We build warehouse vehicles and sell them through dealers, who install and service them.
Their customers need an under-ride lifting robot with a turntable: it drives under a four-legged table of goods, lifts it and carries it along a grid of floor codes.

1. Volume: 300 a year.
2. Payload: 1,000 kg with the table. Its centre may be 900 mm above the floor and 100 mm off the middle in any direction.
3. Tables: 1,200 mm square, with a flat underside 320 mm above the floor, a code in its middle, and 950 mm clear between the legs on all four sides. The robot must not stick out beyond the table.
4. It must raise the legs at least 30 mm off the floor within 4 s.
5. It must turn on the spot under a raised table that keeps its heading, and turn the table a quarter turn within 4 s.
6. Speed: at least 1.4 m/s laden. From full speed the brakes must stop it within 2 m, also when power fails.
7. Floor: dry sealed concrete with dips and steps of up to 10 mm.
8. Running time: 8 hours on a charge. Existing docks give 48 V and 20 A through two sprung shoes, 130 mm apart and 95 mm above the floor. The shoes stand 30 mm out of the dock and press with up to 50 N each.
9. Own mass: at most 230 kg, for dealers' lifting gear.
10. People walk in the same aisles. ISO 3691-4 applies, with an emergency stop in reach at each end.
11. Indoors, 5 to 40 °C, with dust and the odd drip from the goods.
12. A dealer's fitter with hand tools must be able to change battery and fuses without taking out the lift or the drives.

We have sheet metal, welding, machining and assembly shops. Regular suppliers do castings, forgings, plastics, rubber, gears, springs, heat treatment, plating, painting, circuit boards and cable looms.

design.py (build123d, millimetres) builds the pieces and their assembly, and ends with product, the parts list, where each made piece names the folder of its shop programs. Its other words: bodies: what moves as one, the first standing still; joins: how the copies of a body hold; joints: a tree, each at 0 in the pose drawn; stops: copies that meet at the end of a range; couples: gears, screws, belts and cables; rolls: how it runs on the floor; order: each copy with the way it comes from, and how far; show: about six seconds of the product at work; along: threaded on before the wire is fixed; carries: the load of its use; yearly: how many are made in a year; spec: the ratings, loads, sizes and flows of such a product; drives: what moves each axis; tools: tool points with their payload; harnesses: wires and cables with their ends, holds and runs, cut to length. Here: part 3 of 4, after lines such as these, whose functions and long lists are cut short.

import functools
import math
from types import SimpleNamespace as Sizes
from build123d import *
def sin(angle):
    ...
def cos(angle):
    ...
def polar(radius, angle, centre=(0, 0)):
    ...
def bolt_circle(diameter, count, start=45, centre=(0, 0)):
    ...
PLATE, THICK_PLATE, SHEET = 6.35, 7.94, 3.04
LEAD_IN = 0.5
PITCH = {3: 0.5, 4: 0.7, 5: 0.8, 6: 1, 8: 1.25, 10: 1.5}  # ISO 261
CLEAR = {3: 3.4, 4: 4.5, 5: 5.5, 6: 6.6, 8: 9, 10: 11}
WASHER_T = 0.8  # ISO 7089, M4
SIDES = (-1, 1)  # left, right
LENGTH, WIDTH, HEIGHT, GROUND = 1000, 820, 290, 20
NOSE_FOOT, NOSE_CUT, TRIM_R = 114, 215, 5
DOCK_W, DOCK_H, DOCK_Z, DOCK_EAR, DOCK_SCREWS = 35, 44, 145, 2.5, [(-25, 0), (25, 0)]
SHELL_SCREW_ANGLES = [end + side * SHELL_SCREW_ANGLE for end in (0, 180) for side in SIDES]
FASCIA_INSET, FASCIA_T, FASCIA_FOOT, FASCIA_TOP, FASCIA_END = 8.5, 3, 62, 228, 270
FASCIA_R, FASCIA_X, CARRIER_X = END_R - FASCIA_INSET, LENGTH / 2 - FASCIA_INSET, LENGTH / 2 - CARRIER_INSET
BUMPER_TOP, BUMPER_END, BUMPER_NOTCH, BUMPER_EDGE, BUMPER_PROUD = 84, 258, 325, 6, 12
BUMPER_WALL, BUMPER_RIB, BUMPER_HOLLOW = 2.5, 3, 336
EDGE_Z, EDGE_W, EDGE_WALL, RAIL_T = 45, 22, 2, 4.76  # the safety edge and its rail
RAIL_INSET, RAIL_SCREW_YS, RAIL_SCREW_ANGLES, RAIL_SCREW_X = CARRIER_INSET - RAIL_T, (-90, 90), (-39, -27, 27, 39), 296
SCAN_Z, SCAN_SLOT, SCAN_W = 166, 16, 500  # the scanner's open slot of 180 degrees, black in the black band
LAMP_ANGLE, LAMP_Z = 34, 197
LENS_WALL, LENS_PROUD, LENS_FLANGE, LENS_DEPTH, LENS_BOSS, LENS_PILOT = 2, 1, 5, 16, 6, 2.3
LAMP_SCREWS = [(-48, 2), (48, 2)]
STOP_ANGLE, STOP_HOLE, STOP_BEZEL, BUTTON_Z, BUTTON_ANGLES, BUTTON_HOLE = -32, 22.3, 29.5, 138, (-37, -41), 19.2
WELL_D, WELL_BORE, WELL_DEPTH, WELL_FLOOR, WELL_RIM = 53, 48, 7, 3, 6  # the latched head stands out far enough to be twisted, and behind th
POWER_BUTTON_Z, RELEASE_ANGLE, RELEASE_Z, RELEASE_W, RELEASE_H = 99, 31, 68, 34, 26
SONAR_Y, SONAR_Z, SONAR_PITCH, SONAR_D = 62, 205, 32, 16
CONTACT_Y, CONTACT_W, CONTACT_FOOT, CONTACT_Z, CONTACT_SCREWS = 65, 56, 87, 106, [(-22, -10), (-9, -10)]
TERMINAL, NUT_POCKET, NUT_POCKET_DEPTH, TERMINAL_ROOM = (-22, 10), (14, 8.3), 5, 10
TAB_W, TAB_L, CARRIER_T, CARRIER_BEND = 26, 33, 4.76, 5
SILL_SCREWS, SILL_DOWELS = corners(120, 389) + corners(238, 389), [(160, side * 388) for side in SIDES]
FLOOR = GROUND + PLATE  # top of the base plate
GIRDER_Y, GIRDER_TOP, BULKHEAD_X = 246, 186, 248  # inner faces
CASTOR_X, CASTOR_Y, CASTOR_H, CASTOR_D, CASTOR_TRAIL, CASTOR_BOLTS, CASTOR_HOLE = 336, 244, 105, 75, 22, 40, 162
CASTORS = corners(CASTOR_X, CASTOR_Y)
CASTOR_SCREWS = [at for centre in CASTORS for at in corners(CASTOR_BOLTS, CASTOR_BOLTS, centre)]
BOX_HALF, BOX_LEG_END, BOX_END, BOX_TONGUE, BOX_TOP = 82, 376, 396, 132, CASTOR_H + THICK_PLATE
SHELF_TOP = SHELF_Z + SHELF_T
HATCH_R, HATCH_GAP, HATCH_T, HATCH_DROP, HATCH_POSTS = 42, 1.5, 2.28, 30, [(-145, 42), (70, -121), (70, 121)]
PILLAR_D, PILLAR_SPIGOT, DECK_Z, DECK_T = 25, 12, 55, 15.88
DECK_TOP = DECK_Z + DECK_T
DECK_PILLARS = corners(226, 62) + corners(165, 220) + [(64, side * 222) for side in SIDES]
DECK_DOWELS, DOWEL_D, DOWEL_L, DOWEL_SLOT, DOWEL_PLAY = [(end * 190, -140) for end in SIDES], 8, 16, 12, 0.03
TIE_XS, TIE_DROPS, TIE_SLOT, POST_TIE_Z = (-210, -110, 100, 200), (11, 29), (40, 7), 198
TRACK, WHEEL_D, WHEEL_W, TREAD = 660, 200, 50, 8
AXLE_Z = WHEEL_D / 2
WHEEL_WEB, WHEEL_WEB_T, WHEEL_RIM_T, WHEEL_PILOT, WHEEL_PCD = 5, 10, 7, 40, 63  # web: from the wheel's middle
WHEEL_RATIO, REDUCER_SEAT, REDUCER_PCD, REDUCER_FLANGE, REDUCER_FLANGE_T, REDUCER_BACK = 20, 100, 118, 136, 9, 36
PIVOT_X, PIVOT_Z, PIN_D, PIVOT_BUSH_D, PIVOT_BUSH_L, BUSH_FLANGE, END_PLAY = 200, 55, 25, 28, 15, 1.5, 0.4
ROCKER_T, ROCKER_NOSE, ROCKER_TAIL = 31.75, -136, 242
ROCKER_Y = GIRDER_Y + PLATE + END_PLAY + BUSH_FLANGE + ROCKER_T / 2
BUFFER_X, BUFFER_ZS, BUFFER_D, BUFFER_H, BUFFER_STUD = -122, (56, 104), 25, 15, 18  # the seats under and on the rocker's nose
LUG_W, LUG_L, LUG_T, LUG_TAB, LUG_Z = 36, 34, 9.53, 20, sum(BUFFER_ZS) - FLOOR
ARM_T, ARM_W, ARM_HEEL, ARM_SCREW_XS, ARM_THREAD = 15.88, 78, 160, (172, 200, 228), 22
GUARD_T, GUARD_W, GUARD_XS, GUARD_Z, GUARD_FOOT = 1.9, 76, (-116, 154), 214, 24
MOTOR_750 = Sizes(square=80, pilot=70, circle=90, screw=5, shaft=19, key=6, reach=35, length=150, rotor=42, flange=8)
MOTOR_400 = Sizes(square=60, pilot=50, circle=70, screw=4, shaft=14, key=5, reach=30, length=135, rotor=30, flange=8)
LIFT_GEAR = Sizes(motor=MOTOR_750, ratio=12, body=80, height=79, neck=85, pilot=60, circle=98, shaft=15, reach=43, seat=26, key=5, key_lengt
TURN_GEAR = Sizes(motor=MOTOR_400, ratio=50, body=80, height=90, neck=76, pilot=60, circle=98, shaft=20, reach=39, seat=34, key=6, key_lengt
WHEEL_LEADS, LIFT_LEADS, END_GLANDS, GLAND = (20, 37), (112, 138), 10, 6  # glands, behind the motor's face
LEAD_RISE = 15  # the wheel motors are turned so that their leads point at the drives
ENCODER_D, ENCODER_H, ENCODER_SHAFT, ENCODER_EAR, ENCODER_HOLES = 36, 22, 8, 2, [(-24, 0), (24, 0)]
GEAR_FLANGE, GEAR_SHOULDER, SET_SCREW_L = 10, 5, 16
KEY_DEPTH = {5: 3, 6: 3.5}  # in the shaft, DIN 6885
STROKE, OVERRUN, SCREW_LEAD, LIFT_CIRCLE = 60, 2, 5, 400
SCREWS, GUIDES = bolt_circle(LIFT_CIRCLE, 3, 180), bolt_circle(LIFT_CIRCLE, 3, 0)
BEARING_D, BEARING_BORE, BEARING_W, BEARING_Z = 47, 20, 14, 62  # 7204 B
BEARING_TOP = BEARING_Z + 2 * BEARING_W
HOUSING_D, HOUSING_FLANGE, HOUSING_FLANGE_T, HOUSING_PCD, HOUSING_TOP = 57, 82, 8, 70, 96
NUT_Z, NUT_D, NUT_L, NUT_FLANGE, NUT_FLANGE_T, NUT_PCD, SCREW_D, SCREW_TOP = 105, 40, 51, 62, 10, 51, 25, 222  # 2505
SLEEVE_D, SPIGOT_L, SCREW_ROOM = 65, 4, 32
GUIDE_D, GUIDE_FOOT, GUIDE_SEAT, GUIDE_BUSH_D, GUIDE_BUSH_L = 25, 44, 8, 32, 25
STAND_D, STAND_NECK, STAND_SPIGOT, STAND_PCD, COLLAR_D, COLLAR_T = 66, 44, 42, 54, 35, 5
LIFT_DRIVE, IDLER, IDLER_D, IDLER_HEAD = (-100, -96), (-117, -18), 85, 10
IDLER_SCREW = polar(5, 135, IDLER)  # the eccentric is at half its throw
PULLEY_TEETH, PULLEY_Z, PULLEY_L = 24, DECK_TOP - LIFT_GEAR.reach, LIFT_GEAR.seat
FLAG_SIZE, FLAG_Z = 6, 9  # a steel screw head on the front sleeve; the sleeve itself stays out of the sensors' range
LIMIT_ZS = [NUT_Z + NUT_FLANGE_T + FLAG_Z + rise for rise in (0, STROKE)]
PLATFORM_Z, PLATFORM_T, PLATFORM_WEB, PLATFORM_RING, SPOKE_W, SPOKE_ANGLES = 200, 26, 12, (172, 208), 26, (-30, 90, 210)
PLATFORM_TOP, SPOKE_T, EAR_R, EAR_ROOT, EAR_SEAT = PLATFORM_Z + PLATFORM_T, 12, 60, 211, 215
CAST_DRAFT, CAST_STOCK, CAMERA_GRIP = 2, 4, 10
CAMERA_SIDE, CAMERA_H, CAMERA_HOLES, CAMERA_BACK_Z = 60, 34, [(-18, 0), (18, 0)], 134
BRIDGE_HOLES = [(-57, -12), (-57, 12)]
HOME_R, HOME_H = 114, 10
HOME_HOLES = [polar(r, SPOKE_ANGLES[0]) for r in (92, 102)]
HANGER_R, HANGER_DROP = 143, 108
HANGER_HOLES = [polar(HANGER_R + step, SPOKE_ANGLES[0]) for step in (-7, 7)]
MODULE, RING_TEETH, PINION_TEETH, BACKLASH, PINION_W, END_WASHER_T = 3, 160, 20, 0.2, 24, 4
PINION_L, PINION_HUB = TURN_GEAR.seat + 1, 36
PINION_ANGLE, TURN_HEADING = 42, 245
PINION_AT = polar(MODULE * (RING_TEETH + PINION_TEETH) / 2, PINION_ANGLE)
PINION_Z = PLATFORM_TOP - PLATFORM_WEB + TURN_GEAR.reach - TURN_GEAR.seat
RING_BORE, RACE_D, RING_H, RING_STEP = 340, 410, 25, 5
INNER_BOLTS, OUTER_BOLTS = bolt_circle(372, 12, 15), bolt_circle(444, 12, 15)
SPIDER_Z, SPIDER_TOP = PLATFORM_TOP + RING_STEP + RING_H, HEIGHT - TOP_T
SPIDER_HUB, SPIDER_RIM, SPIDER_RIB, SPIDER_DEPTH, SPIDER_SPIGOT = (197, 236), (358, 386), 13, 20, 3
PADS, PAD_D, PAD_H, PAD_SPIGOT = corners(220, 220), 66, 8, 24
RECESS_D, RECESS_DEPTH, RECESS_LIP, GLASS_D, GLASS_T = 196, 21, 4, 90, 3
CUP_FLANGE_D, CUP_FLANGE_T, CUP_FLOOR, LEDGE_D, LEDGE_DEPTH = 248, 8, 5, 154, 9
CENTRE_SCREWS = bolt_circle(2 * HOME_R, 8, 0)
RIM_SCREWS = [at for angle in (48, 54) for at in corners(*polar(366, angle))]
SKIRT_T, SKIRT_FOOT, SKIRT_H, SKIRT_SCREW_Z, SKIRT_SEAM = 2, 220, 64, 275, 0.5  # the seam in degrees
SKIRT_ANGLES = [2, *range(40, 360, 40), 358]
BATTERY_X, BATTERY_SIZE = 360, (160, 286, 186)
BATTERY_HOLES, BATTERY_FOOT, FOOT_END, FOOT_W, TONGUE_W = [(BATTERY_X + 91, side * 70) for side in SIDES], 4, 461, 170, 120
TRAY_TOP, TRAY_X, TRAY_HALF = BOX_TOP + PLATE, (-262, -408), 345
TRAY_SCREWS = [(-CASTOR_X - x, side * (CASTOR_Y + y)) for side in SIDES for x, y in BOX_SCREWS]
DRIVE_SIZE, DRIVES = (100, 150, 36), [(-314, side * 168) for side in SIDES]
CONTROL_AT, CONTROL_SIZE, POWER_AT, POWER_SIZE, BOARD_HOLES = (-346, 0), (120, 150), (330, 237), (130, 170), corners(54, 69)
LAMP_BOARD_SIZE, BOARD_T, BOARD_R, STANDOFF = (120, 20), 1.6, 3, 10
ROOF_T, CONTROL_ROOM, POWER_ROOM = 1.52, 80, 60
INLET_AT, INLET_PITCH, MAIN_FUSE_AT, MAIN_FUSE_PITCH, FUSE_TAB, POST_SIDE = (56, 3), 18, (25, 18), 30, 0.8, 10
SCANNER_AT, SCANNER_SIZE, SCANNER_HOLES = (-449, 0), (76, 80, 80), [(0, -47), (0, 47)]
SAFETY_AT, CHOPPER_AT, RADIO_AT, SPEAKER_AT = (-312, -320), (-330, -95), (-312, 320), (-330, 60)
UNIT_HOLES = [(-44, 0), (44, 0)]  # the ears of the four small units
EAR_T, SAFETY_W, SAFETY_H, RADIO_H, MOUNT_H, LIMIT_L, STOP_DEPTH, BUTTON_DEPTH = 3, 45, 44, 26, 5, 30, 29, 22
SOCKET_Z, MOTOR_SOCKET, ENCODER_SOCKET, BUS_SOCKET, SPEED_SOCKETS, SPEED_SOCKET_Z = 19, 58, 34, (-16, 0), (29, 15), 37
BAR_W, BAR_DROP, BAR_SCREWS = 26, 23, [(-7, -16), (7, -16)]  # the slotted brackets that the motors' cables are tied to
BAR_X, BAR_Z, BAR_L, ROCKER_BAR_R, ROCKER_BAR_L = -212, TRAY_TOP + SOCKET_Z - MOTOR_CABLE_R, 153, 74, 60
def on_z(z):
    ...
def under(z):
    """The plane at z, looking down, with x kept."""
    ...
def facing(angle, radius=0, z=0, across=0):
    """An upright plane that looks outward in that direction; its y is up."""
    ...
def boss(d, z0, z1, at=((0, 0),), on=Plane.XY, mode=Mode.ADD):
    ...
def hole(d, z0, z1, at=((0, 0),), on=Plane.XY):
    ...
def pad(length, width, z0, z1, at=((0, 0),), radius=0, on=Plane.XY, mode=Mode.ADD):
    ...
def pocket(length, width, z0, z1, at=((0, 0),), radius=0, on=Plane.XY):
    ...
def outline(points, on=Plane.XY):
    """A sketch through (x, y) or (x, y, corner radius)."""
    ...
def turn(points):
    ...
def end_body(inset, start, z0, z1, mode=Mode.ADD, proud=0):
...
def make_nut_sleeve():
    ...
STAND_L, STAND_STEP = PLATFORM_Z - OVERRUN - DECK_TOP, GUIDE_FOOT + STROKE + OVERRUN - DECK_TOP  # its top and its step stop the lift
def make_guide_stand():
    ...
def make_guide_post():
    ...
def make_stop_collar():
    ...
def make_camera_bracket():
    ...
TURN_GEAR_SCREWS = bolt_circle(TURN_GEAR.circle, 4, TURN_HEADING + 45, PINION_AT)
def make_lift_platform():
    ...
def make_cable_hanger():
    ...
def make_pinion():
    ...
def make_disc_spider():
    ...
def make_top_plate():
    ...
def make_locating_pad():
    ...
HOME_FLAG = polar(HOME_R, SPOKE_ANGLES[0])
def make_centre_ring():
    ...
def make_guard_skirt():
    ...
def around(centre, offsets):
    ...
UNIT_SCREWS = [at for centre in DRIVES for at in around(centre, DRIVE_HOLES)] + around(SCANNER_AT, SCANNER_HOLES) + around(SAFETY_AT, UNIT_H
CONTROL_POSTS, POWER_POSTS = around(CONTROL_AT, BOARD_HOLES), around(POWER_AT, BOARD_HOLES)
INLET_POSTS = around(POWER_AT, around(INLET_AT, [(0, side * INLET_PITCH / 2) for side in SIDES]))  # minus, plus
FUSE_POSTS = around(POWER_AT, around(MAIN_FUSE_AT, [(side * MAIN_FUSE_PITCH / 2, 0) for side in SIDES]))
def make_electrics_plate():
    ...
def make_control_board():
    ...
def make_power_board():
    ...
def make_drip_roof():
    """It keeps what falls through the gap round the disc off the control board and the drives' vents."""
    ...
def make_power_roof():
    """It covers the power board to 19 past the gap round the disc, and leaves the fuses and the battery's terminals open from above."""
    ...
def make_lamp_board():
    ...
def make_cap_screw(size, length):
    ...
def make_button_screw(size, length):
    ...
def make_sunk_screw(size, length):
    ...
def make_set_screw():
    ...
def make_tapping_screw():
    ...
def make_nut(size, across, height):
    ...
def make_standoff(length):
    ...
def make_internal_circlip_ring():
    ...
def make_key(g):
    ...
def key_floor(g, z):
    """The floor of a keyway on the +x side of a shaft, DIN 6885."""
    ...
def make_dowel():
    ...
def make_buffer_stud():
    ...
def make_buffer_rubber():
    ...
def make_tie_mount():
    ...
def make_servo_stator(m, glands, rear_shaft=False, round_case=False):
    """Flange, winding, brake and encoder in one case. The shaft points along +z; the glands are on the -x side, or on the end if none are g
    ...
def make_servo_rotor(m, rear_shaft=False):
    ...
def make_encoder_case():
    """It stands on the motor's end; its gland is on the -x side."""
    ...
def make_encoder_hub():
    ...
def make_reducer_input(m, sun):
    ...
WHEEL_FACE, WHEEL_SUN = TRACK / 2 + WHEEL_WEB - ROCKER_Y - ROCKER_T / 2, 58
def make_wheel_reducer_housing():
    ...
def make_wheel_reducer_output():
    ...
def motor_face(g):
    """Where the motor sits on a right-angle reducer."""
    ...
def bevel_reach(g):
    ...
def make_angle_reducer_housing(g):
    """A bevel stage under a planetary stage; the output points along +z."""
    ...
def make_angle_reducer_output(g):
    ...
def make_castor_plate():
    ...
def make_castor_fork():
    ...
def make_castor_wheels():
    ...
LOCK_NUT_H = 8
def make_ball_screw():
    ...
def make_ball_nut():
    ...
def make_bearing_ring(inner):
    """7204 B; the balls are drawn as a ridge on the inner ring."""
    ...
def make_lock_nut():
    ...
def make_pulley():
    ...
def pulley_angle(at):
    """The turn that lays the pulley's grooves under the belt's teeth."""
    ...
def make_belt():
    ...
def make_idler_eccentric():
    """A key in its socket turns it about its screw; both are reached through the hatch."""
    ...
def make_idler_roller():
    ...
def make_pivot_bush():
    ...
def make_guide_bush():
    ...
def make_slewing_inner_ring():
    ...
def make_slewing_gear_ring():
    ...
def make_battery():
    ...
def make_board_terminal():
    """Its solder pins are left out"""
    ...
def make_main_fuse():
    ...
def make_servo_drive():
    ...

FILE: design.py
def eared_case(length, width, height):
    pad(length, width, 0, height, radius=3)
    pad(100, min(width, 30), 0, EAR_T, radius=3)
    hole(CLEAR[4], 0, EAR_T, UNIT_HOLES)


def make_safety_controller():
    with BuildPart() as unit:
        eared_case(74, SAFETY_W, SAFETY_H)
        pocket(37.5, 7.5, SAFETY_H - 6.5, SAFETY_H)  # Micro-Fit 2 x 12
        pocket(10.5, 7.5, -6.5, 0, [(-x, 0) for x in SPEED_SOCKETS], on=facing(90, SAFETY_W / 2, SPEED_SOCKET_Z))  # Micro-Fit 2 x 3
    return unit.part


def make_radio():
    with BuildPart() as unit:
        eared_case(74, 45, RADIO_H)
        pocket(7.5, 7.5, RADIO_H - 6.5, RADIO_H)  # Micro-Fit 2 x 2
        boss(9, RADIO_H, RADIO_H + 85, [(26, 12)])  # aerial
    return unit.part


def make_brake_chopper():
    with BuildPart() as unit:
        eared_case(74, 70, 34)
        pocket(80, 4, 24, 34, [(0, y) for y in range(-28, 29, 8)])
    return unit.part


def make_speaker():
    with BuildPart() as unit:
        eared_case(66, 66, 28)
        revolve(outline([(0, 0), (26, 0), (9, 9), (0, 9)], Plane.XZ), Axis.Z, mode=Mode.SUBTRACT)
    return unit.part


def make_laser_scanner():
    (length, width, height), beam = SCANNER_SIZE, SCAN_Z - TRAY_TOP
    with BuildPart() as scanner:
        pad(length, width, 0, beam - 12, radius=8)
        pad(24, width + 28, 0, EAR_T, radius=4)
        turn([(0, 0), (58, 0), (58, beam - 12), (72, height - 10), (74, height - 10), (74, height, 3), (0, height)])
        hole(CLEAR[4], 0, EAR_T, SCANNER_HOLES)
    return scanner.part


def make_code_camera():
    """Its back is on z = 0; a ring of LEDs stands round the lens."""
    with BuildPart() as camera:
        pad(CAMERA_SIDE, CAMERA_SIDE, 0, CAMERA_H, radius=8)
        hole(52, CAMERA_H - 5, CAMERA_H)
        boss(20, 0, CAMERA_H - 1)
        hole(13, CAMERA_H - 3, CAMERA_H)
        boss(5, 0, CAMERA_H - 2, bolt_circle(38, 10))
        boss(10, 0, GLAND, on=facing(-90, CAMERA_SIDE / 2, 7))
        hole(4, 0, 9, CAMERA_HOLES)
    return camera.part


def make_limit_sensor():
    with BuildPart() as sensor:
        turn([(0, 0), (8, 0, LEAD_IN), (8, LIMIT_L, LEAD_IN), (0, LIMIT_L)])
    return sensor.part


def make_home_sensor():
    """Origin: under its sensing face."""
    with BuildPart() as sensor:
        pad(38, 18, 0, HOME_H, [(-9, 0)], 2)
        hole(CLEAR[3], 0, HOME_H, [(math.hypot(*at) - HOME_R, 0) for at in HOME_HOLES])
    return sensor.part


def make_ultrasonic_sensor():
    with BuildPart() as sensor:
        pad(60, 24, -FASCIA_T - 14, -FASCIA_T, radius=4)
        boss(SONAR_D, -FASCIA_T, 0.5, [(side * SONAR_PITCH / 2, 0) for side in SIDES])
    return sensor.part


def make_docking_sensor():
    back = -FASCIA_T - CARRIER_T
    with BuildPart() as sensor:
        pad(DOCK_W - 1, DOCK_H - 1, back - 10, 2, radius=TRIM_R)
        pad(60, 14, back - DOCK_EAR, back, radius=3)
        hole(CLEAR[3], back - DOCK_EAR, back, DOCK_SCREWS)
    return sensor.part


def make_safety_edge():
    with BuildPart() as chamber:
        end_body(BUMPER_WALL + EDGE_WALL, BUMPER_END + EDGE_WALL, EDGE_FOOT + EDGE_WALL, EDGE_TOP - EDGE_WALL, proud=BUMPER_PROUD)
        bumper_band(RAIL_INSET - EDGE_WALL, -1, EDGE_FOOT, EDGE_TOP, Mode.SUBTRACT)
    with BuildPart() as edge:
        end_body(BUMPER_WALL, BUMPER_END, EDGE_FOOT, EDGE_TOP, proud=BUMPER_PROUD)
        bumper_band(RAIL_INSET, -1, EDGE_FOOT, EDGE_TOP, Mode.SUBTRACT)
        add(chamber.part, mode=Mode.SUBTRACT)
        boss(7, -CARRIER_T - 3, RAIL_T + 1, on=facing(0, CARRIER_X, EDGE_Z))
    return edge.part


def make_stop_body():
    with BuildPart() as body:
        turn([(0, -13), (22, -13), (22, 0), (STOP_BEZEL, 0), (STOP_BEZEL, 6, 1), (18.3, 6), (18.3, -1), (0, -1)])
    return body.part


def make_stop_head():
    with BuildPart() as head:
        revolve(outline([(0, 4), (9, 4), (9, 11), (20, 11, 1.5), (20, 23, 8), (0, 23)], Plane.XZ), Axis.Z)
    return head.part


def make_stop_contacts():
    with BuildPart() as contacts:
        pad(29.5, 29.5, -19, -13, radius=2)
        pad(9.7, 30, -STOP_DEPTH, -19, [(side * 5, 0) for side in SIDES])
    return contacts.part


def make_push_button():
    with BuildPart() as button:
        turn([(0, -BUTTON_DEPTH), (17, -BUTTON_DEPTH), (17, -16), (19, -16), (19, 0), (22, 0), (22, 2, 1), (15, 2), (15, 1), (14.5, 1), (14.5, 2.3), (0, 2.3)])
    return button.part


# ---- Places
def upright(points, z):
    return [Location((x, y, z)) for x, y in points]


def inverted(points, z):
    return [Location((x, y, z), (180, 0, 0)) for x, y in points]


def turned(at, z, angle):
    return Location((*at, z), (0, 0, angle))


def outward(y, x=0, z=AXLE_Z, rise=0):
    """Left, then right: places whose z points out of the robot's side."""
    return [Plane((x, side * y, z), x_dir=(cos(rise), 0, -sin(rise)), z_dir=(0, side, 0)).location for side in SIDES]


def inward(x, y, z, rise=0):
    """Left, then right: places whose y points into the robot and whose z is up."""
    return [Plane((x, side * y, z), x_dir=(-side * cos(rise), 0, side * sin(rise)), z_dir=(sin(rise), 0, cos(rise))).location for side in SIDES]


def each(frames, places):
    return [frame * place for frame in frames for place in places]


def behind(frames, depth):
    return [frame * Location((0, 0, -depth), (180, 0, 0)) for frame in frames]


REAR, FRONT = ENDS = [Location(), Rot(0, 0, 180)]
REDUCERS, WHEEL_MOTORS, WHEELS = (outward(y, rise=LEAD_RISE) for y in (ROCKER_Y + ROCKER_T / 2, ROCKER_Y + ROCKER_T / 2 - REDUCER_BACK, TRACK / 2))
ENCODERS = behind(WHEEL_MOTORS, MOTOR_750.length)
ROCKER_BARS, DRIVE_BARS = inward(ROCKER_BAR_AT[0], ROCKER_Y - ROCKER_T / 2, AXLE_Z + ROCKER_BAR_AT[1], LEAD_RISE), inward(BAR_X, GIRDER_Y, BAR_Z)
BUFFER_SEATS = [Location((BUFFER_X, side * ROCKER_Y, z), (flip, 0, 0)) for side in SIDES for z, flip in zip(BUFFER_ZS, (0, 180))]
SPINDLES = [turned(at, 0, pulley_angle(at)) for at in SCREWS + [LIFT_DRIVE]]
LIFT_REDUCER = Plane((*LIFT_DRIVE, DECK_TOP), x_dir=(0, 1, 0), z_dir=(0, 0, -1)).location
TURN_REDUCER = turned(PINION_AT, PLATFORM_TOP - PLATFORM_WEB, TURN_HEADING)
TURN_OUTPUT = turned(PINION_AT, PLATFORM_TOP - PLATFORM_WEB, PINION_ANGLE + 180 / PINION_TEETH)
LIFT_MOTOR, TURN_MOTOR = LIFT_REDUCER * motor_face(LIFT_GEAR).location, TURN_REDUCER * motor_face(TURN_GEAR).location
KEYS = each(SPINDLES, [key_floor(LIFT_GEAR, PULLEY_Z + PULLEY_L / 2).location])
BEARINGS = upright(SCREWS, BEARING_Z) + upright(SCREWS, BEARING_Z + BEARING_W)
LIMIT_FACE = LIFT_CIRCLE / 2 + SLEEVE_D / 2 + FLAG_SIZE + 1.5
HANGER = turned(polar(HANGER_R, SPOKE_ANGLES[0]), PLATFORM_TOP - SPOKE_T, SPOKE_ANGLES[0])
CAMERAS = [Location((0, 0, CAMERA_BACK_Z), (0, 180, 0)), Location((0, 0, PLATFORM_TOP))]
LAMPS = [end * facing(side * LAMP_ANGLE, FASCIA_R, LAMP_Z).location for side in (1, -1) for end in ENDS]
STOPS = each(ENDS, [facing(STOP_ANGLE, FASCIA_R - FASCIA_T - WELL_DEPTH, BUTTON_Z).location * Rot(0, 0, 90)])
BUTTONS = [facing(angle, FASCIA_R, BUTTON_Z).location for angle in BUTTON_ANGLES]
POWER_BUTTON, RELEASE_BUTTON = facing(0, FASCIA_X, POWER_BUTTON_Z).location, facing(RELEASE_ANGLE, FASCIA_R - FASCIA_T, RELEASE_Z).location
DOCK, SONAR = facing(0, FASCIA_X, DOCK_Z).location, FRONT * facing(0, FASCIA_X, SONAR_Z, -SONAR_Y).location

CONTACTS = upright([(CARRIER_X - CARRIER_T, side * CONTACT_Y) for side in SIDES], CONTACT_Z)
FASCIA_SCREWS = [plane.location for plane in fascia_screw_planes()]
RAIL_SCREWS = behind(each(ENDS, [plane.location for plane in rail_screw_planes()]), CARRIER_T)
SAG = 0.2  # a nut's rim meets the hollow side of a curved panel
BUTTON_NUTS = behind(BUTTONS, FASCIA_T + CARRIER_T + SAG) + behind([POWER_BUTTON], FASCIA_T + CARRIER_T) + behind([RELEASE_BUTTON], CARRIER_T + SAG)
STANDOFFS = upright(CONTROL_POSTS, TRAY_TOP) + upright(POWER_POSTS, SHELF_TOP)
CONTROL_TOP, POWER_TOP = (z + STANDOFF + BOARD_T for z in (TRAY_TOP, SHELF_TOP))
ROOFS = [Location((*CONTROL_AT, CONTROL_TOP + CONTROL_ROOM)), Location((*POWER_AT, POWER_TOP + POWER_ROOM))]
DRIVE_TOP = TRAY_TOP + DRIVE_SIZE[2]
MOUNTED = [*[(f"Servo drive-{n}", turned((x + step, y), DRIVE_TOP, 90)) for step in (34, 9) for n, (x, y) in enumerate(DRIVES, 1)],
           ("Lift deck-1", Location((-180, -66, DECK_TOP))), ("Base plate-1", turned((-440, -30), FLOOR, 120)), ("Rear carrier-1", facing(180, CARRIER_T - CARRIER_X, EDGE_Z + 2, -60).location),
           *[("Rear fascia-1", facing(180, -CARRIER_X, POST_TIE_Z, -y).location) for y in (-100, 100, 0)], ("Lift deck-1", Location((-96, -38, DECK_TOP))),
           *[(f"Wheel motor stator-{n}", motor * facing(180, MOTOR_750.square / 2, -100).location * Rot(0, 0, 90)) for n, motor in enumerate(WHEEL_MOTORS, 1)],
           ("Servo drive-1", turned((-284, -228), DRIVE_TOP, 90)), ("Bulkhead-2", facing(180, BULKHEAD_X + PLATE, 160).location)]
MOUNTS = [place for _, place in MOUNTED]


def copies(piece, places):
    return [place * piece for place in places]


if __name__ == "__main__":
    assembly = Compound(children=[
        Location((0, 0, GROUND)) * make_base_plate(),  # Base plate-1
        *copies(make_girder(), [facing(-90, y).location for y in (GIRDER_Y, -GIRDER_Y - PLATE)]),  # Girder
        *copies(make_stop_lug(), each(inward(BUFFER_X, GIRDER_Y + PLATE, LUG_Z), [Rot(0, 0, 180)])),  # Stop lug
        *copies(make_bulkhead(), each(ENDS, [facing(0, BULKHEAD_X).location])),  # Bulkhead
        *copies(make_castor_box(), [turned(at, 0, 180) for at in CASTORS[:2]]),  # Castor box
        Location() * make_board_shelf(),  # Board shelf-1
        *copies(make_pillar(), upright(DECK_PILLARS, FLOOR)),  # Pillar
        *copies(make_dowel_pillar(), upright(DECK_DOWELS, FLOOR)),  # Dowel pillar
        *copies(make_dowel(), upright(SILL_DOWELS, GROUND) + upright(DECK_DOWELS, DECK_Z - DOWEL_L / 2)),  # Dowel
        *copies(make_shell_post(), [Rot(0, 0, angle) for angle in SHELL_SCREW_ANGLES]),  # Shell post
        *copies(make_castor_plate(), upright(CASTORS, 0)),  # Castor plate
        *copies(make_castor_fork(), upright(CASTORS, 0)),  # Castor fork
        *copies(make_castor_wheels(), [Location((x + CASTOR_TRAIL, y, CASTOR_D / 2), (90, 0, 0)) for x, y in CASTORS]),  # Castor wheels
        *copies(make_cap_screw(8, 14), inverted(CASTOR_SCREWS[:8], CASTOR_H - 6)),  # Castor screw
        *copies(make_cap_screw(8, 20), inverted(CASTOR_SCREWS[8:], CASTOR_H - 6)),  # Rear castor screw

        *copies(make_rocker(), [Location((0, side * ROCKER_Y, AXLE_Z), (90, 0, 0)) for side in SIDES]),  # Rocker
        *copies(make_pivot_bush(), outward(ROCKER_Y + ROCKER_T / 2, PIVOT_X, PIVOT_Z) + behind(outward(ROCKER_Y, PIVOT_X, PIVOT_Z), ROCKER_T / 2)),  # Pivot bush
        *copies(make_pivot_pin(), outward(GIRDER_Y + PLATE, PIVOT_X, PIVOT_Z)),  # Pivot pin
        *copies(make_set_screw(), upright([(PIVOT_X, side * SILL_SET_Y) for side in SIDES], PIVOT_Z + PIN_GROOVE_D / 2 + SET_SCREW_L)),  # Pin set screw
        *copies(make_buffer_stud(), BUFFER_SEATS),  # Buffer stud
        *copies(make_buffer_rubber(), BUFFER_SEATS),  # Buffer rubber
        *copies(make_castor_arm(), [under(CASTOR_H + ARM_T).location, on_z(CASTOR_H).location]),  # Castor arm
        *copies(make_cap_screw(10, 35), upright(ARM_SCREWS, CASTOR_H + ARM_T)),  # Castor arm screw
        *copies(make_wheel_reducer_housing(), REDUCERS),  # Wheel reducer housing
        *copies(make_wheel_reducer_output(), REDUCERS),  # Wheel reducer output
        *copies(make_reducer_input(MOTOR_750, WHEEL_SUN), WHEEL_MOTORS),  # Wheel reducer input
        *copies(make_cap_screw(8, 25), each(REDUCERS, upright(bolt_circle(REDUCER_PCD, 6, 30), REDUCER_FLANGE_T))),  # Wheel reducer screw
        *copies(make_servo_stator(MOTOR_750, WHEEL_LEADS, rear_shaft=True, round_case=True), WHEEL_MOTORS),  # Wheel motor stator
        *copies(make_servo_rotor(MOTOR_750, rear_shaft=True), WHEEL_MOTORS),  # Wheel motor rotor
        *copies(make_encoder_case(), ENCODERS),  # Safety encoder case
        *copies(make_encoder_hub(), ENCODERS),  # Safety encoder hub
        *copies(make_cap_screw(3, 6), each(ENCODERS, upright(ENCODER_HOLES, ENCODER_EAR))),  # Encoder screw
        *copies(make_rocker_tie_bar(), ROCKER_BARS),  # Rocker tie bar
        *copies(make_drive_tie_bar(), DRIVE_BARS),  # Drive tie bar
        *copies(make_cap_screw(4, 10), each(ROCKER_BARS + DRIVE_BARS, [facing(90, SHEET, z, x).location for x, z in BAR_SCREWS])),  # Tie bar screw
        *copies(make_cap_screw(5, 16), each(WHEEL_MOTORS + [LIFT_MOTOR], inverted(bolt_circle(MOTOR_750.circle, 4), -MOTOR_750.flange))),  # Motor screw
        *copies(make_wheel_hub(), WHEELS),  # Wheel hub
        *copies(make_tyre(), WHEELS),  # Tyre
        *copies(make_cap_screw(8, 25), each(WHEELS, upright(bolt_circle(WHEEL_PCD, 6, 0), WHEEL_WEB + WHEEL_WEB_T))),  # Wheel screw
        *copies(make_wheel_guard(), [Pos(0, side * TRACK / 2) for side in SIDES]),  # Wheel guard
        *copies(make_cap_screw(5, 8), upright(GUARD_SCREWS, FLOOR + GUARD_T)),  # Guard screw

        Location((0, 0, DECK_Z)) * make_lift_deck(),  # Lift deck-1
        *copies(make_cap_screw(8, 30), upright(DECK_PILLARS, DECK_TOP)),  # Deck screw
        *copies(make_screw_housing(), upright(SCREWS, DECK_TOP)),  # Bearing housing
        *copies(make_cap_screw(6, 20), upright(HOUSING_SCREWS, DECK_TOP + HOUSING_FLANGE_T)),  # Housing screw
        *copies(make_bearing_ring(False), BEARINGS),  # Bearing outer ring
        *copies(make_bearing_ring(True), BEARINGS),  # Bearing inner ring
        *copies(make_internal_circlip_ring(), upright(SCREWS, BEARING_TOP + 0.05)),  # Bearing circlip
        *copies(make_ball_screw(), SPINDLES[:3]),  # Ball screw
        *copies(make_ball_nut(), upright(SCREWS, NUT_Z)),  # Ball nut
        *copies(make_lock_nut(), upright(SCREWS, BEARING_Z - LOCK_NUT_H)),  # Lock nut
        *copies(make_nut_sleeve(), upright(SCREWS, NUT_Z + NUT_FLANGE_T)),  # Lift sleeve
        *copies(make_cap_screw(6, 20), inverted(NUT_SCREWS, NUT_Z)),  # Ball nut screw
        *copies(make_pulley(), each(SPINDLES, [Pos(0, 0, PULLEY_Z)])),  # Pulley
        *copies(make_key(LIFT_GEAR), KEYS),  # Key
        *copies(make_set_screw(), each(SPINDLES, [facing(0, LIFT_GEAR.shaft / 2 + LIFT_GEAR.key - KEY_DEPTH[LIFT_GEAR.key] + SET_SCREW_L, PULLEY_Z + PULLEY_L / 2).location])),  # Pulley set screw
        Location((0, 0, PULLEY_Z + 2)) * make_belt(),  # Lift belt-1
        Location((*IDLER, 0)) * make_idler_eccentric(),  # Idler eccentric-1
        Location((*IDLER, 0)) * make_idler_roller(),  # Idler roller-1
        Location((*IDLER_SCREW, PULLEY_Z + IDLER_HEAD), (180, 0, 0)) * make_cap_screw(10, 35),  # Idler screw-1
        LIFT_REDUCER * make_angle_reducer_housing(LIFT_GEAR),  # Lift reducer housing-1
        SPINDLES[3] * under(DECK_TOP).location * make_angle_reducer_output(LIFT_GEAR),  # Lift reducer output-1
        LIFT_MOTOR * make_reducer_input(MOTOR_750, bevel_reach(LIFT_GEAR)),  # Lift reducer input-1
        *copies(make_cap_screw(6, 25), upright(LIFT_GEAR_SCREWS, DECK_TOP + GEAR_FLANGE)),  # Lift reducer screw
        LIFT_MOTOR * make_servo_stator(MOTOR_750, LIFT_LEADS),  # Lift motor stator-1
        LIFT_MOTOR * make_servo_rotor(MOTOR_750),  # Lift motor rotor-1
        *copies(make_guide_stand(), upright(GUIDES, DECK_TOP)),  # Guide stand
        *copies(make_cap_screw(6, 25), inverted(STAND_SCREWS, DECK_Z)),  # Stand screw
        *copies(make_guide_bush(), upright(GUIDES, DECK_TOP + STAND_STEP + 1) + upright(GUIDES, DECK_TOP + STAND_L - GUIDE_BUSH_L - 1)),  # Guide bush
        *copies(make_guide_post(), upright(GUIDES, GUIDE_FOOT)),  # Guide post
        *copies(make_stop_collar(), upright(GUIDES, GUIDE_FOOT - COLLAR_T)),  # Stop collar
        *copies(make_cap_screw(8, 14), inverted(GUIDES, GUIDE_FOOT - COLLAR_T)),  # Collar screw
        Location((0, 0, DECK_TOP)) * make_camera_bracket(),  # Camera bracket-1
        *copies(make_code_camera(), CAMERAS),  # Code camera
        *copies(make_cap_screw(4, 10), upright(CAMERA_HOLES, CAMERA_BACK_Z + SHEET) + upright(BRIDGE_HOLES, DECK_TOP + SHEET)),  # Camera bracket screw
        *copies(make_limit_sensor(), [facing(180, LIMIT_FACE, z).location for z in LIMIT_ZS]),  # Limit sensor
        *copies(make_nut(8, 13, 4), [facing(180, BULKHEAD_X + PLATE, z).location for z in LIMIT_ZS]),  # Sensor nut
        facing(180, LIFT_CIRCLE / 2 + SLEEVE_D / 2, LIMIT_ZS[0]).location * make_cap_screw(FLAG_SIZE, 10),  # Limit flag-1
        *copies(make_standoff(HATCH_DROP), inverted(HATCH_POSTS, DECK_Z)),  # Hatch standoff
        Location((0, 0, DECK_Z - HATCH_DROP - HATCH_T)) * make_belt_hatch(),  # Belt hatch-1
        *copies(make_button_screw(4, 8), inverted(HATCH_POSTS, DECK_Z - HATCH_DROP - HATCH_T)),  # Hatch screw

        Location((0, 0, PLATFORM_TOP)) * make_lift_platform(),  # Lift platform-1
        *copies(make_cap_screw(6, 30), upright(NUT_SCREWS, PLATFORM_TOP - 6.5)),  # Sleeve screw
        *copies(make_cap_screw(8, 20), upright(GUIDES, PLATFORM_TOP - 8.5)),  # Guide post screw
        TURN_REDUCER * make_angle_reducer_housing(TURN_GEAR),  # Turn reducer housing-1
        TURN_OUTPUT * make_angle_reducer_output(TURN_GEAR),  # Turn reducer output-1
        TURN_MOTOR * make_reducer_input(MOTOR_400, bevel_reach(TURN_GEAR)),  # Turn reducer input-1
        *copies(make_cap_screw(6, 16), upright(TURN_GEAR_SCREWS, PLATFORM_TOP - 6.5)),  # Turn reducer screw
        TURN_MOTOR * make_servo_stator(MOTOR_400, ()),  # Turn motor stator-1
        TURN_MOTOR * make_servo_rotor(MOTOR_400),  # Turn motor rotor-1
        *copies(make_cap_screw(4, 16), each([TURN_MOTOR], inverted(bolt_circle(MOTOR_400.circle, 4), -MOTOR_400.flange))),  # Turn motor screw
        *copies(make_cap_screw(4, 16), inverted(CAMERA_HOLES, PLATFORM_TOP - CAMERA_GRIP)),  # Upper camera screw
        turned(HOME_FLAG, PLATFORM_TOP, SPOKE_ANGLES[0]) * make_home_sensor(),  # Home sensor-1
        *copies(make_cap_screw(3, 16), upright(HOME_HOLES, PLATFORM_TOP + HOME_H)),  # Home sensor screw
        HANGER * make_cable_hanger(),  # Cable hanger-1
        *copies(make_cap_screw(4, 12), inverted(HANGER_HOLES, PLATFORM_TOP - SPOKE_T - SHEET)),  # Hanger screw
        Location((0, 0, PLATFORM_TOP)) * make_slewing_inner_ring(),  # Slewing bearing inner ring-1
        Location((0, 0, PLATFORM_TOP)) * make_slewing_gear_ring(),  # Slewing bearing gear ring-1
        *copies(make_cap_screw(8, 30), upright(INNER_BOLTS, PLATFORM_TOP + RING_H - 9)),  # Slewing ring screw
        TURN_OUTPUT * key_floor(TURN_GEAR, TURN_GEAR.reach - TURN_GEAR.seat / 2).location * make_key(TURN_GEAR),  # Pinion key-1
        TURN_OUTPUT * Pos(0, 0, TURN_GEAR.reach - TURN_GEAR.seat) * make_pinion(),  # Pinion-1
        Location((*PINION_AT, PINION_Z + PINION_L)) * tube(30, 6.4, END_WASHER_T),  # Pinion washer-1
        Location((*PINION_AT, PINION_Z + PINION_L + END_WASHER_T)) * make_button_screw(6, 16),  # Pinion screw-1
        Location((0, 0, SPIDER_TOP)) * make_disc_spider(),  # Disc spider-1
        *copies(make_cap_screw(10, 35), upright(OUTER_BOLTS, SPIDER_TOP - 10.5)),  # Spider screw
        Location() * make_guard_skirt(),  # Guard skirt-1
        *copies(make_button_screw(4, 8), [facing(angle, SPIDER_RIM[1] + SKIRT_T, SKIRT_SCREW_Z).location for angle in SKIRT_ANGLES]),  # Skirt screw
        Location((0, 0, SPIDER_TOP)) * make_top_plate(),  # Top plate-1
        Location((0, 0, HEIGHT)) * make_centre_ring(),  # Centre ring-1
        *copies(Cylinder(GLASS_D / 2, GLASS_T), [Pos(0, 0, HEIGHT - RECESS_DEPTH - GLASS_T / 2), Pos(0, 0, DECK_Z - HATCH_DROP + GLASS_T / 2)]),  # Camera window
        Location((*HOME_FLAG, SPIDER_TOP - CUP_FLANGE_T), (180, 0, 0)) * make_standoff(40),  # Home flag-1
        *copies(make_sunk_screw(4, 12), upright(CENTRE_SCREWS + RIM_SCREWS, HEIGHT)),  # Top plate screw
        *copies(make_locating_pad(), upright(PADS, HEIGHT)),  # Locating pad
        *copies(make_sunk_screw(10, 30), upright(PADS, HEIGHT + PAD_H)),  # Pad screw

        Location((BATTERY_X, 0, FLOOR)) * make_battery(),  # Battery-1
        *copies(make_cap_screw(6, 10), upright(BATTERY_HOLES, FLOOR + BATTERY_FOOT)),  # Battery screw
        Location((*SPEAKER_AT, FLOOR)) * make_speaker(),  # Speaker-1
        Location((*CHOPPER_AT, FLOOR)) * make_brake_chopper(),  # Brake chopper-1
        Location((0, 0, BOX_TOP)) * make_electrics_plate(),  # Electrics plate-1
        *copies(make_cap_screw(4, 12), upright(TRAY_SCREWS, TRAY_TOP)),  # Electrics plate screw
        *copies(make_servo_drive(), upright(DRIVES, TRAY_TOP)),  # Servo drive
        Location((*SAFETY_AT, TRAY_TOP)) * make_safety_controller(),  # Safety controller-1
        Location((*RADIO_AT, TRAY_TOP)) * make_radio(),  # Radio-1
        Location((*SCANNER_AT, TRAY_TOP)) * make_laser_scanner(),  # Laser scanner-1
        *copies(make_cap_screw(4, 8), upright(SPEAKER_SCREWS + CHOPPER_SCREWS, FLOOR + EAR_T) + upright(UNIT_SCREWS, TRAY_TOP + EAR_T)),  # Unit screw
        *copies(make_standoff(STANDOFF), STANDOFFS),  # Standoff
        Location((*CONTROL_AT, TRAY_TOP + STANDOFF)) * make_control_board(),  # Control board-1
        Location((*POWER_AT, SHELF_TOP + STANDOFF)) * make_power_board(),  # Power board-1
        *copies(make_standoff(CONTROL_ROOM), upright(CONTROL_POSTS, CONTROL_TOP)),  # Control roof standoff
        *copies(make_standoff(POWER_ROOM), upright(POWER_POSTS[:3], POWER_TOP)),  # Power roof standoff
        Location((*POWER_POSTS[3], POWER_TOP)) * make_button_screw(4, 8),  # Power board screw-1
        *copies(make_board_terminal(), upright(INLET_POSTS + FUSE_POSTS, POWER_TOP)),  # Board terminal
        Location((*around(POWER_AT, [MAIN_FUSE_AT])[0], POWER_TOP + POST_SIDE)) * make_main_fuse(),  # Main fuse-1
        *copies(make_cap_screw(5, 8), upright(INLET_POSTS, POWER_TOP + POST_SIDE) + upright(FUSE_POSTS, POWER_TOP + POST_SIDE + FUSE_TAB)),  # Board terminal screw
        ROOFS[0] * make_drip_roof(),  # Drip roof-1
        ROOFS[1] * make_power_roof(),  # Power roof-1
        *copies(make_button_screw(4, 8), each(ROOFS, upright(BOARD_HOLES, ROOF_T))[:7]),  # Roof screw
        *copies(make_tie_mount(), MOUNTS),  # Tie mount

        REAR * make_rear_carrier(),  # Rear carrier-1
        FRONT * make_front_carrier(),  # Front carrier-1
        *copies(make_stop_well(), STOPS),  # Stop well
        *copies(make_cap_screw(5, 10), upright(CARRIER_SCREWS, FLOOR + CARRIER_T)),  # Carrier screw
        *copies(make_bumper_rail(), ENDS),  # Bumper rail
        *copies(tube(9, 4.3, WASHER_T), RAIL_SCREWS),  # Rail washer
        *copies(make_cap_screw(4, 10), each(RAIL_SCREWS, [Pos(0, 0, WASHER_T)])),  # Rail screw
        *copies(make_safety_edge(), ENDS),  # Safety edge
        REAR * make_rear_fascia(),  # Rear fascia-1
        FRONT * make_front_fascia(),  # Front fascia-1
        *copies(make_button_screw(4, 8), FASCIA_SCREWS[4:] + each([FRONT], FASCIA_SCREWS)),  # Fascia screw
        REAR * make_rear_bumper(),  # Rear bumper-1
        FRONT * make_front_bumper(),  # Front bumper-1
        *copies(make_lamp_lens_a(), LAMPS[:2]),  # Lamp lens A
        *copies(make_lamp_lens_b(), LAMPS[2:]),  # Lamp lens B
        *copies(make_lamp_board(), each(LAMPS, [Pos(0, 0, -LENS_DEPTH - BOARD_T)])),  # Lamp board
        *copies(make_tapping_screw(), each(LAMPS, inverted(LAMP_SCREWS, -LENS_DEPTH - BOARD_T))),  # Lamp screw
        *copies(make_stop_body(), STOPS),  # Emergency stop body
        *copies(make_stop_head(), STOPS),  # Emergency stop head
        *copies(tube(29, 22, 6), behind(STOPS, WELL_FLOOR)),  # Emergency stop ring
        *copies(make_stop_contacts(), STOPS),  # Emergency stop contacts
        *copies(make_push_button(), BUTTONS),  # Push button
        POWER_BUTTON * make_push_button(),  # Power button-1
        RELEASE_BUTTON * make_push_button(),  # Brake release button-1
        *copies(make_nut(19, 22, 3), BUTTON_NUTS),  # Button nut
        SONAR * make_ultrasonic_sensor(),  # Ultrasonic sensor-1
        DOCK * make_docking_sensor(),  # Docking sensor-1
        *copies(make_cap_screw(3, 6), each([DOCK], inverted(DOCK_SCREWS, -FASCIA_T - CARRIER_T - DOCK_EAR))),  # Docking sensor screw
        *copies(make_contact_block(), CONTACTS),  # Contact block
        *copies(make_button_screw(4, 16), FASCIA_SCREWS[:4]),  # Contact block screw
        *copies(make_charging_contact(), CONTACTS),  # Charging contact
        *copies(make_cap_screw(5, 14), each(CONTACTS, upright(CONTACT_SCREWS, SHEET))),  # Contact screw
        *copies(make_cap_screw(5, 10), each(CONTACTS, upright([TERMINAL], SHEET))),  # Terminal screw
        *copies(make_nut(5, 8, 4.7), each(CONTACTS, [turned(TERMINAL, -4.7, 90)])),  # Terminal nut
        *copies(make_sill(), ENDS[::-1]),  # Sill
        *copies(make_cap_screw(8, 60), upright(SILL_SCREWS, SILL_TOP)),  # Sill screw
        Location() * make_shell(),  # Shell-1
        *copies(make_button_screw(5, 10), [shoulder(angle).location for angle in SHELL_SCREW_ANGLES]),  # Shell screw
    ])


# ---- Product
def named(piece, *numbers):
    return [f"{piece}-{n}" for n in numbers]


def first(piece, count, start=1):
    return named(piece, *range(start, start + count))


def nth(n, *pieces):
    return [f"{piece}-{n}" for piece in pieces]


def thread(d, z0, z1, at=((0, 0),), male=False, pitch=None, on=Plane.XY):
    return [{"male": male, "d": d, "pitch": pitch or PITCH[d], "from": on.from_local_coords((x, y, z0)), "to": on.from_local_coords((x, y, z1))} for x, y in at]


def bought(name, grams, finish, material="steel", threads=(), **more):
    return {"bought": name, "grams": grams, "finish": finish, "material": material, "threads": list(threads), **more}


STEEL, ALUMINIUM, FRAME_PAINT, DISC_PAINT = "mild steel S235", "aluminium 6061-T6", "dark grey paint", "#3b383b paint"

MADE = {
    "Base plate": (STEEL, FRAME_PAINT), "Girder": (STEEL, FRAME_PAINT), "Bulkhead": (STEEL, FRAME_PAINT), "Castor box": (STEEL, FRAME_PAINT),
    "Pillar": (STEEL, FRAME_PAINT), "Shell post": (STEEL, FRAME_PAINT), "Board shelf": (STEEL, FRAME_PAINT), "Belt hatch": (STEEL, "zinc steel"),
    "Rocker": (ALUMINIUM, "aluminium"), "Castor arm": ("structural steel S355", "zinc steel"), "Pivot pin": ("steel C45", "bright steel"),
    "Wheel hub": ("steel C45", "blackened steel"), "Tyre": ("TPU", "#8a3a1c rubber"),
    "Wheel guard": ("aluminium 5052-H32", "aluminium"), "Drip roof": ("aluminium 5052-H32", "aluminium"), "Bumper rail": (STEEL, "zinc steel"), "Dowel pillar": (STEEL, FRAME_PAINT),
    "Lift deck": (ALUMINIUM, "aluminium"), "Bearing housing": ("steel C45", "blackened steel"), "Lift sleeve": (ALUMINIUM, "aluminium"), "Guide stand": (ALUMINIUM, "aluminium"),
    "Guide post": ("steel C45", "chrome"), "Stop collar": ("free-cutting steel 11SMnPb30", "zinc steel"), "Camera bracket": (STEEL, "zinc steel"),
    "Lift platform": ("aluminium A356", "aluminium"), "Cable hanger": (STEEL, "zinc steel"), "Pinion": ("case-hardening steel 16MnCr5", "bright steel"),
    "Disc spider": ("aluminium A356", DISC_PAINT), "Guard skirt": ("ABS", "black plastic"), "Top plate": (ALUMINIUM, DISC_PAINT), "Centre ring": (ALUMINIUM, "#262426 paint"),
    "Locating pad": ("steel C45", "blackened steel"), "Electrics plate": (ALUMINIUM, "aluminium"),
    "Control board": ("FR4", "green"), "Power board": ("FR4", "green"), "Lamp board": ("FR4", "white"),
    "Rear carrier": (STEEL, "black paint"), "Front carrier": (STEEL, "black paint"), "Rear fascia": ("ABS", "#0c0c0d plastic"), "Front fascia": ("ABS", "#0c0c0d plastic"),
    "Rear bumper": ("rubber EPDM", "black rubber"), "Front bumper": ("rubber EPDM", "black rubber"), "Lamp lens A": ("PC", "#c9c4cc plastic"), "Lamp lens B": ("PC", "#c9c4cc plastic"),
    "Contact block": ("acetal (POM)", "black plastic"), "Charging contact": ("copper", "#34363c nickel"), "Sill": (ALUMINIUM, "#1c4f7c paint"), "Shell": ("ABS", "#f5861a paint"),
    "Stop lug": (STEEL, FRAME_PAINT), "Stop well": (STEEL, "black paint"), "Rocker tie bar": (STEEL, "zinc steel"), "Drive tie bar": (STEEL, "zinc steel"), "Power roof": ("aluminium 5052-H32", "aluminium"),
}
STANDARD = {  # medium thread lock in metal; a nylon patch where they pass through plastic, which thread lock cracks
    "ISO4762 M3x6": ["Docking sensor screw", "Encoder screw"], "ISO4762 M3x16": ["Home sensor screw"], "ISO4762 M4x8": ["Unit screw"], "ISO4762 M4x10": ["Camera bracket screw", "Rail screw", "Tie bar screw"],
    "ISO4762 M4x12": ["Hanger screw", "Electrics plate screw"], "ISO4762 M4x16": ["Turn motor screw", "Upper camera screw"],
    "ISO4762 M5x8": ["Guard screw", "Board terminal screw"], "ISO4762 M5x10": ["Carrier screw", "Terminal screw"], "ISO4762 M5x14": ["Contact screw"], "ISO4762 M5x16": ["Motor screw"], "ISO4762 M6x16": ["Turn reducer screw"],
    "ISO4762 M6x10": ["Battery screw", "Limit flag"], "ISO4762 M6x20": ["Housing screw", "Ball nut screw"], "ISO4762 M6x25": ["Lift reducer screw", "Stand screw"], "ISO4762 M6x30": ["Sleeve screw"],
    "ISO4762 M8x14": ["Castor screw", "Collar screw"], "ISO4762 M8x20": ["Guide post screw", "Rear castor screw"], "ISO4762 M8x25": ["Wheel reducer screw", "Wheel screw"],
    "ISO4762 M8x30": ["Deck screw", "Slewing ring screw"], "ISO4762 M8x60": ["Sill screw"], "ISO4762 M10x35": ["Spider screw", "Castor arm screw", "Idler screw"],
    "ISO7380 M4x8": ["Skirt screw", "Fascia screw", "Hatch screw", "Roof screw", "Power board screw"], "ISO7380 M4x16": ["Contact block screw"], "ISO7380 M5x10": ["Shell screw"], "ISO7380 M6x16": ["Pinion screw"],
    "ISO10642 M4x12": ["Top plate screw"], "ISO10642 M10x30": ["Pad screw"], "ISO4026 M5x16": ["Pulley set screw", "Pin set screw"],
    "ISO2338 8x16": ["Dowel"], "ISO7089 M4": ["Rail washer"], "ISO4032 M5": ["Terminal nut"], "ISO4035 M8x1": ["Sensor nut"], "TAPPING 2.9x9.5": ["Lamp screw"],
}
SCREW_FINISH = {"Dowel": "bright steel", "Shell screw": "blackened steel", "Top plate screw": "blackened steel", "Skirt screw": "blackened steel", "Pad screw": "stainless steel"}
SERVO_750 = "brushless servo motor 80 mm, 48 V 750 W, 2.4 N m (7.2 peak), 3000 rpm, with encoder and 24 V spring brake 3.2 N m"
SERVO_400 = "brushless servo motor 60 mm, 48 V 400 W, 1.27 N m (3.8 peak), 3000 rpm, with encoder and 24 V spring brake 1.3 N m"
WHEEL_GEARBOX = f"planetary wheel reducer {WHEEL_RATIO}:1, 160 N m, sealed, on paired taper roller bearings for 7 kN"
LIFT_GEARBOX, TURN_GEARBOX = (f"right-angle planetary reducer size {g.body}, {g.ratio}:1, 110 N m" for g in (LIFT_GEAR, TURN_GEAR))
CASTOR = "swivel castor 75 mm with two pairs of twin wheels 22 wide, polyurethane, ball races, top plate 100 x 100, 800 kg"
SAFETY_ENCODER = "hollow-shaft safety encoder 36 mm, sin/cos, 1024 periods, SIL 2, PL d, 5 V"
BALL_SCREW = "ball screw and nut 25 x 5 with wipers, thread 127 long, ends machined, 16.9 kN"
BEARING = "angular contact ball bearing 7204 B 2RS, 20 x 47 x 14"
TENSIONER = "eccentric belt tensioner 85 x 24 on sealed ball bearings, 5 off centre, for M10"
BUFFER = "rubber stop buffer 25 x 15, one stud M6 x 18"
SLEWING_RING = "four-point ball slewing bearing 340 x 486 x 30, 160 teeth module 3, lip seals, static 250 kN"
STOP_BUTTON = "emergency stop button 22 mm, low 40 mm head, short body, twist release, 2 NC, 3 A"
BUTTON_THREAD = thread(19, 0, -16, male=True, pitch=1)
BOUGHT = {
    "Castor plate": bought(CASTOR, 600, "zinc steel"), "Castor fork": bought(CASTOR, 700, "zinc steel"), "Castor wheels": bought(CASTOR, 1100, "#8a3a1c plastic"),
    "Pivot bush": bought("flanged composite bush 25 x 28 x 16.5, flange 35", 20, "tin-plated steel", "mild steel strip with sintered bronze and PTFE lining"),
    "Buffer stud": bought(BUFFER, 11, "zinc steel", threads=thread(6, 0, BUFFER_STUD, male=True)), "Buffer rubber": bought(BUFFER, 8, "black rubber", "rubber NR"),
    "Bearing circlip": bought("bore circlip DIN 472 47 x 1.75, groove 49.5 x 1.85", 6.5, "blackened spring steel", "spring steel", flexible=True),
    "Wheel reducer housing": bought(WHEEL_GEARBOX, 2500, "grey steel", threads=thread(5, -REDUCER_BACK, 12 - REDUCER_BACK, bolt_circle(MOTOR_750.circle, 4))),
    "Wheel reducer output": bought(WHEEL_GEARBOX, 1700, "bright steel", threads=thread(8, WHEEL_FACE, WHEEL_FACE - 18, bolt_circle(WHEEL_PCD, 6, 0))),
    "Wheel reducer input": bought(WHEEL_GEARBOX, 180, "bright steel"),
    "Wheel motor stator": bought(SERVO_750 + ", round case, second shaft end", 2500, "black paint", threads=thread(3, -MOTOR_750.length, 8 - MOTOR_750.length, ENCODER_HOLES)),
    "Wheel motor rotor": bought(SERVO_750 + ", round case, second shaft end", 900, "bright steel"),
    "Safety encoder case": bought(SAFETY_ENCODER, 55, "aluminium", "aluminium"), "Safety encoder hub": bought(SAFETY_ENCODER, 25, "bright steel"),
    "Lift motor stator": bought(SERVO_750 + ", rear leads", 2500, "black paint"), "Lift motor rotor": bought(SERVO_750 + ", rear leads", 900, "bright steel"),
    "Turn motor stator": bought(SERVO_400, 1300, "black paint"), "Turn motor rotor": bought(SERVO_400, 400, "bright steel"),
    "Lift reducer housing": bought(LIFT_GEARBOX, 3000, "aluminium", threads=thread(5, 0, 12, bolt_circle(MOTOR_750.circle, 4), on=motor_face(LIFT_GEAR))),
    "Lift reducer input": bought(LIFT_GEARBOX, 200, "bright steel"), "Lift reducer output": bought(LIFT_GEARBOX, 800, "bright steel"),  # ordered with its shaft end stepped to 15
    "Turn reducer housing": bought(TURN_GEARBOX, 3100, "aluminium", threads=thread(4, 0, 12, bolt_circle(MOTOR_400.circle, 4), on=motor_face(TURN_GEAR)) + thread(6, 0, -GEAR_FLANGE, bolt_circle(TURN_GEAR.circle, 4))),
    "Turn reducer output": bought(TURN_GEARBOX, 950, "bright steel", threads=thread(6, TURN_GEAR.reach, TURN_GEAR.reach - 16)), "Turn reducer input": bought(TURN_GEARBOX, 120, "bright steel"),
    "Bearing outer ring": bought(BEARING, 55, "bright steel", "bearing steel"), "Bearing inner ring": bought(BEARING, 55, "bright steel", "bearing steel"),
    "Ball screw": bought(BALL_SCREW, 620, "bright steel", "bearing steel", thread(BEARING_BORE, PULLEY_Z + PULLEY_L, BEARING_Z + 2, male=True, pitch=1)),
    "Ball nut": bought(BALL_SCREW, 370, "grey steel", "bearing steel"),
    "Lock nut": bought("round bearing nut with face holes, M20 x 1, 36 x 8", 40, "blackened steel", threads=thread(BEARING_BORE, 0, LOCK_NUT_H, pitch=1)),  # set with thread lock
    "Pulley": bought("timing pulley HTD 8M, 24 teeth, 20 mm belt, bore 15, keyway", 450, "blackened steel", threads=thread(5, 9.8, 26.3, on=facing(0, 0, PULLEY_L / 2))),
    "Key": bought("parallel key DIN6885 A 5 x 5 x 20, steel C45", 3.7, "bright steel", "steel C45"), "Pinion key": bought("parallel key DIN6885 A 6 x 6 x 32, steel C45", 8.6, "bright steel", "steel C45"),
    "Lift belt": bought("timing belt HTD 8M, 8 mm pitch, 20 wide, endless, 1424 long, 178 teeth", 140, "black rubber", "rubber", flexible=True),
    "Idler eccentric": bought(TENSIONER, 250, "zinc steel"), "Idler roller": bought(TENSIONER, 480, "bright steel"),
    "Guide bush": bought("sintered bronze bush 25 x 32 x 25", 52, "bronze, brass-coloured", "sintered bronze SINT-A50, oil-soaked"),
    "Slewing bearing inner ring": bought(SLEWING_RING, 7700, "grey steel", "alloy steel 42CrMo4"),
    "Slewing bearing gear ring": bought(SLEWING_RING, 8700, "grey steel", "alloy steel 42CrMo4", thread(10, RING_STEP + RING_H, RING_STEP, OUTER_BOLTS)),
    "Pinion washer": bought("shaft end washer for M6, 30 x 4, zinc steel", 21, "zinc steel"),
    "Code camera": bought("floor code camera with LED ring, 24 V 4 W, RS-485", 170, "black paint", "aluminium", thread(4, 0, 9, CAMERA_HOLES)),
    "Camera window": bought("toughened glass disc 90 x 3", 48, "clear", "glass"),
    "Limit sensor": bought("inductive proximity sensor M8 x 1, 4 mm range, PNP, 24 V", 12, "stainless steel", "stainless steel 304", thread(8, 0, LIMIT_L, male=True, pitch=1)),
    "Home sensor": bought("flat inductive proximity sensor, 5 mm range, PNP, 24 V", 20, "yellow plastic", "PBT"),
    "Home flag": bought("male-female hexagon standoff M4 x 40 + 6, 7 across flats, steel", 13, "zinc steel", threads=thread(4, 0, -6, male=True)),
    **{name: bought(f"male-female hexagon standoff M4 x {length} + 6, 7 across flats, steel", round(length / 3, 1), "zinc steel", threads=thread(4, 0, -6, male=True) + thread(4, length, length - 8))
       for name, length in (("Standoff", STANDOFF), ("Hatch standoff", HATCH_DROP), ("Control roof standoff", CONTROL_ROOM), ("Power roof standoff", POWER_ROOM))},
    "Battery": bought("LiFePO4 battery pack 48 V 30 Ah in a steel case, 60 A (120 A for 10 s), with SB50 socket, its own fuse, BMS protection, thermistors and CAN", 17000, "#27405e paint"),
    "Board terminal": bought("solder-in board terminal M5, 10 x 10 x 10, tinned brass, 85 A", 7, "tin-plated brass", "brass", thread(5, POST_SIDE, 0)),
    "Main fuse": bought("bolt-down fuse MIDI, 50 A 58 V, for M5", 4, "red plastic", "copper"),
    "Servo drive": bought("twin servo drive 48 V, 2 x 20 A (60 A peak), CANopen, two-channel safe torque off, brake outputs on a supply input of their own", 750, "black paint", "aluminium"),
    "Safety controller": bought("safety controller 24 V with speed monitor for two sin/cos encoders, 12 safe inputs, 8 safe outputs and a brake output of two monitored contacts in series, 3 A", 160, "yellow plastic", "PC"),
    "Radio": bought("Wi-Fi serial client with aerial, 24 V 2 W", 120, "grey plastic", "ABS"),
    "Brake chopper": bought("brake chopper 58 V with 100 W resistor and thermal cut-out", 300, "aluminium", "aluminium"),
    "Speaker": bought("warning speaker with amplifier, 24 V 3 W", 90, "black plastic", "ABS"),
    "Laser scanner": bought("safety laser scanner, type 3, PL d, protective fields to 3 m, switched by two inputs, 24 V 4 W", 650, "black plastic", "PC"),
    "Ultrasonic sensor": bought("ultrasonic range sensor, two 16 mm transducers, 24 V", 30, "#606062 plastic", "ABS"),
    "Docking sensor": bought("infrared docking link 24 V", 30, "#2a1210 plastic", "PC"),
    "Safety edge": bought("hollow safety edge 22 x 16, 1110 long, with formed corners, trips at 2 mm and 50 N, 10 mm overtravel, 8.2 kohm end resistor", 170, "black rubber", "rubber EPDM"),
    "Emergency stop body": bought(STOP_BUTTON, 12, "black plastic", "PA6", thread(22, -13, -0.5, male=True, pitch=1.5)), "Emergency stop head": bought(STOP_BUTTON, 12, "#b01e3c plastic", "PA6"),
    "Emergency stop ring": bought(STOP_BUTTON, 4, "grey plastic", "PA6", thread(22, 0, 6, pitch=1.5)), "Emergency stop contacts": bought(STOP_BUTTON, 28, "grey plastic", "PA6"),
    "Push button": bought("panel push button 19 mm, momentary, short, 2.8 mm tabs, 5 A", 22, "stainless steel", "stainless steel 304", BUTTON_THREAD),
    "Power button": bought("panel push button 19 mm, latching, short, 2.8 mm tabs, red, 5 A", 14, "#5a1220 paint", "aluminium", BUTTON_THREAD),
    "Brake release button": bought("panel push button 19 mm, momentary, short, potted side lead, black, 5 A", 14, "black paint", "aluminium", BUTTON_THREAD),
    "Button nut": bought("lock nut M19 x 1, nickel brass", 4.2, "nickel", "brass", thread(19, 0, 3, pitch=1)),
    "Tie mount": bought("self-adhesive cable tie mount 19 x 19", 0.8, "white plastic", "PA6"),
}
PIECES = {name: {"folder": name.lower().replace(" ", "_"), "material": material, "finish": finish} for name, (material, finish) in MADE.items()}
PIECES |= {name: {"bought": size, "finish": SCREW_FINISH.get(name, "zinc steel")} for size, names in STANDARD.items() for name in names} | BOUGHT

HANDS = {1: "left", 2: "right"}
SPINDLE_NAMES = {1: "front screw", 2: "left screw", 3: "right screw"}
X, Y, Z, DOWN = [1, 0, 0], [0, 1, 0], [0, 0, 1], [0, 0, -1]

BODIES = {"frame": ["Base plate-1"]}
JOINTS, COUPLES, DRIVES_LIST, STOPS_LIST = [], [], [], []


def hinge(name, on, at, axis, members, **more):
    BODIES[name] = members
    JOINTS.append({"name": name, "type": "hinge", "on": on, "moves": name, "at": list(at), "axis": list(axis), **more})


def couple(follows, drive, between, **more):
    COUPLES.append({"follows": follows, "drive": drive, "between": between, **more})
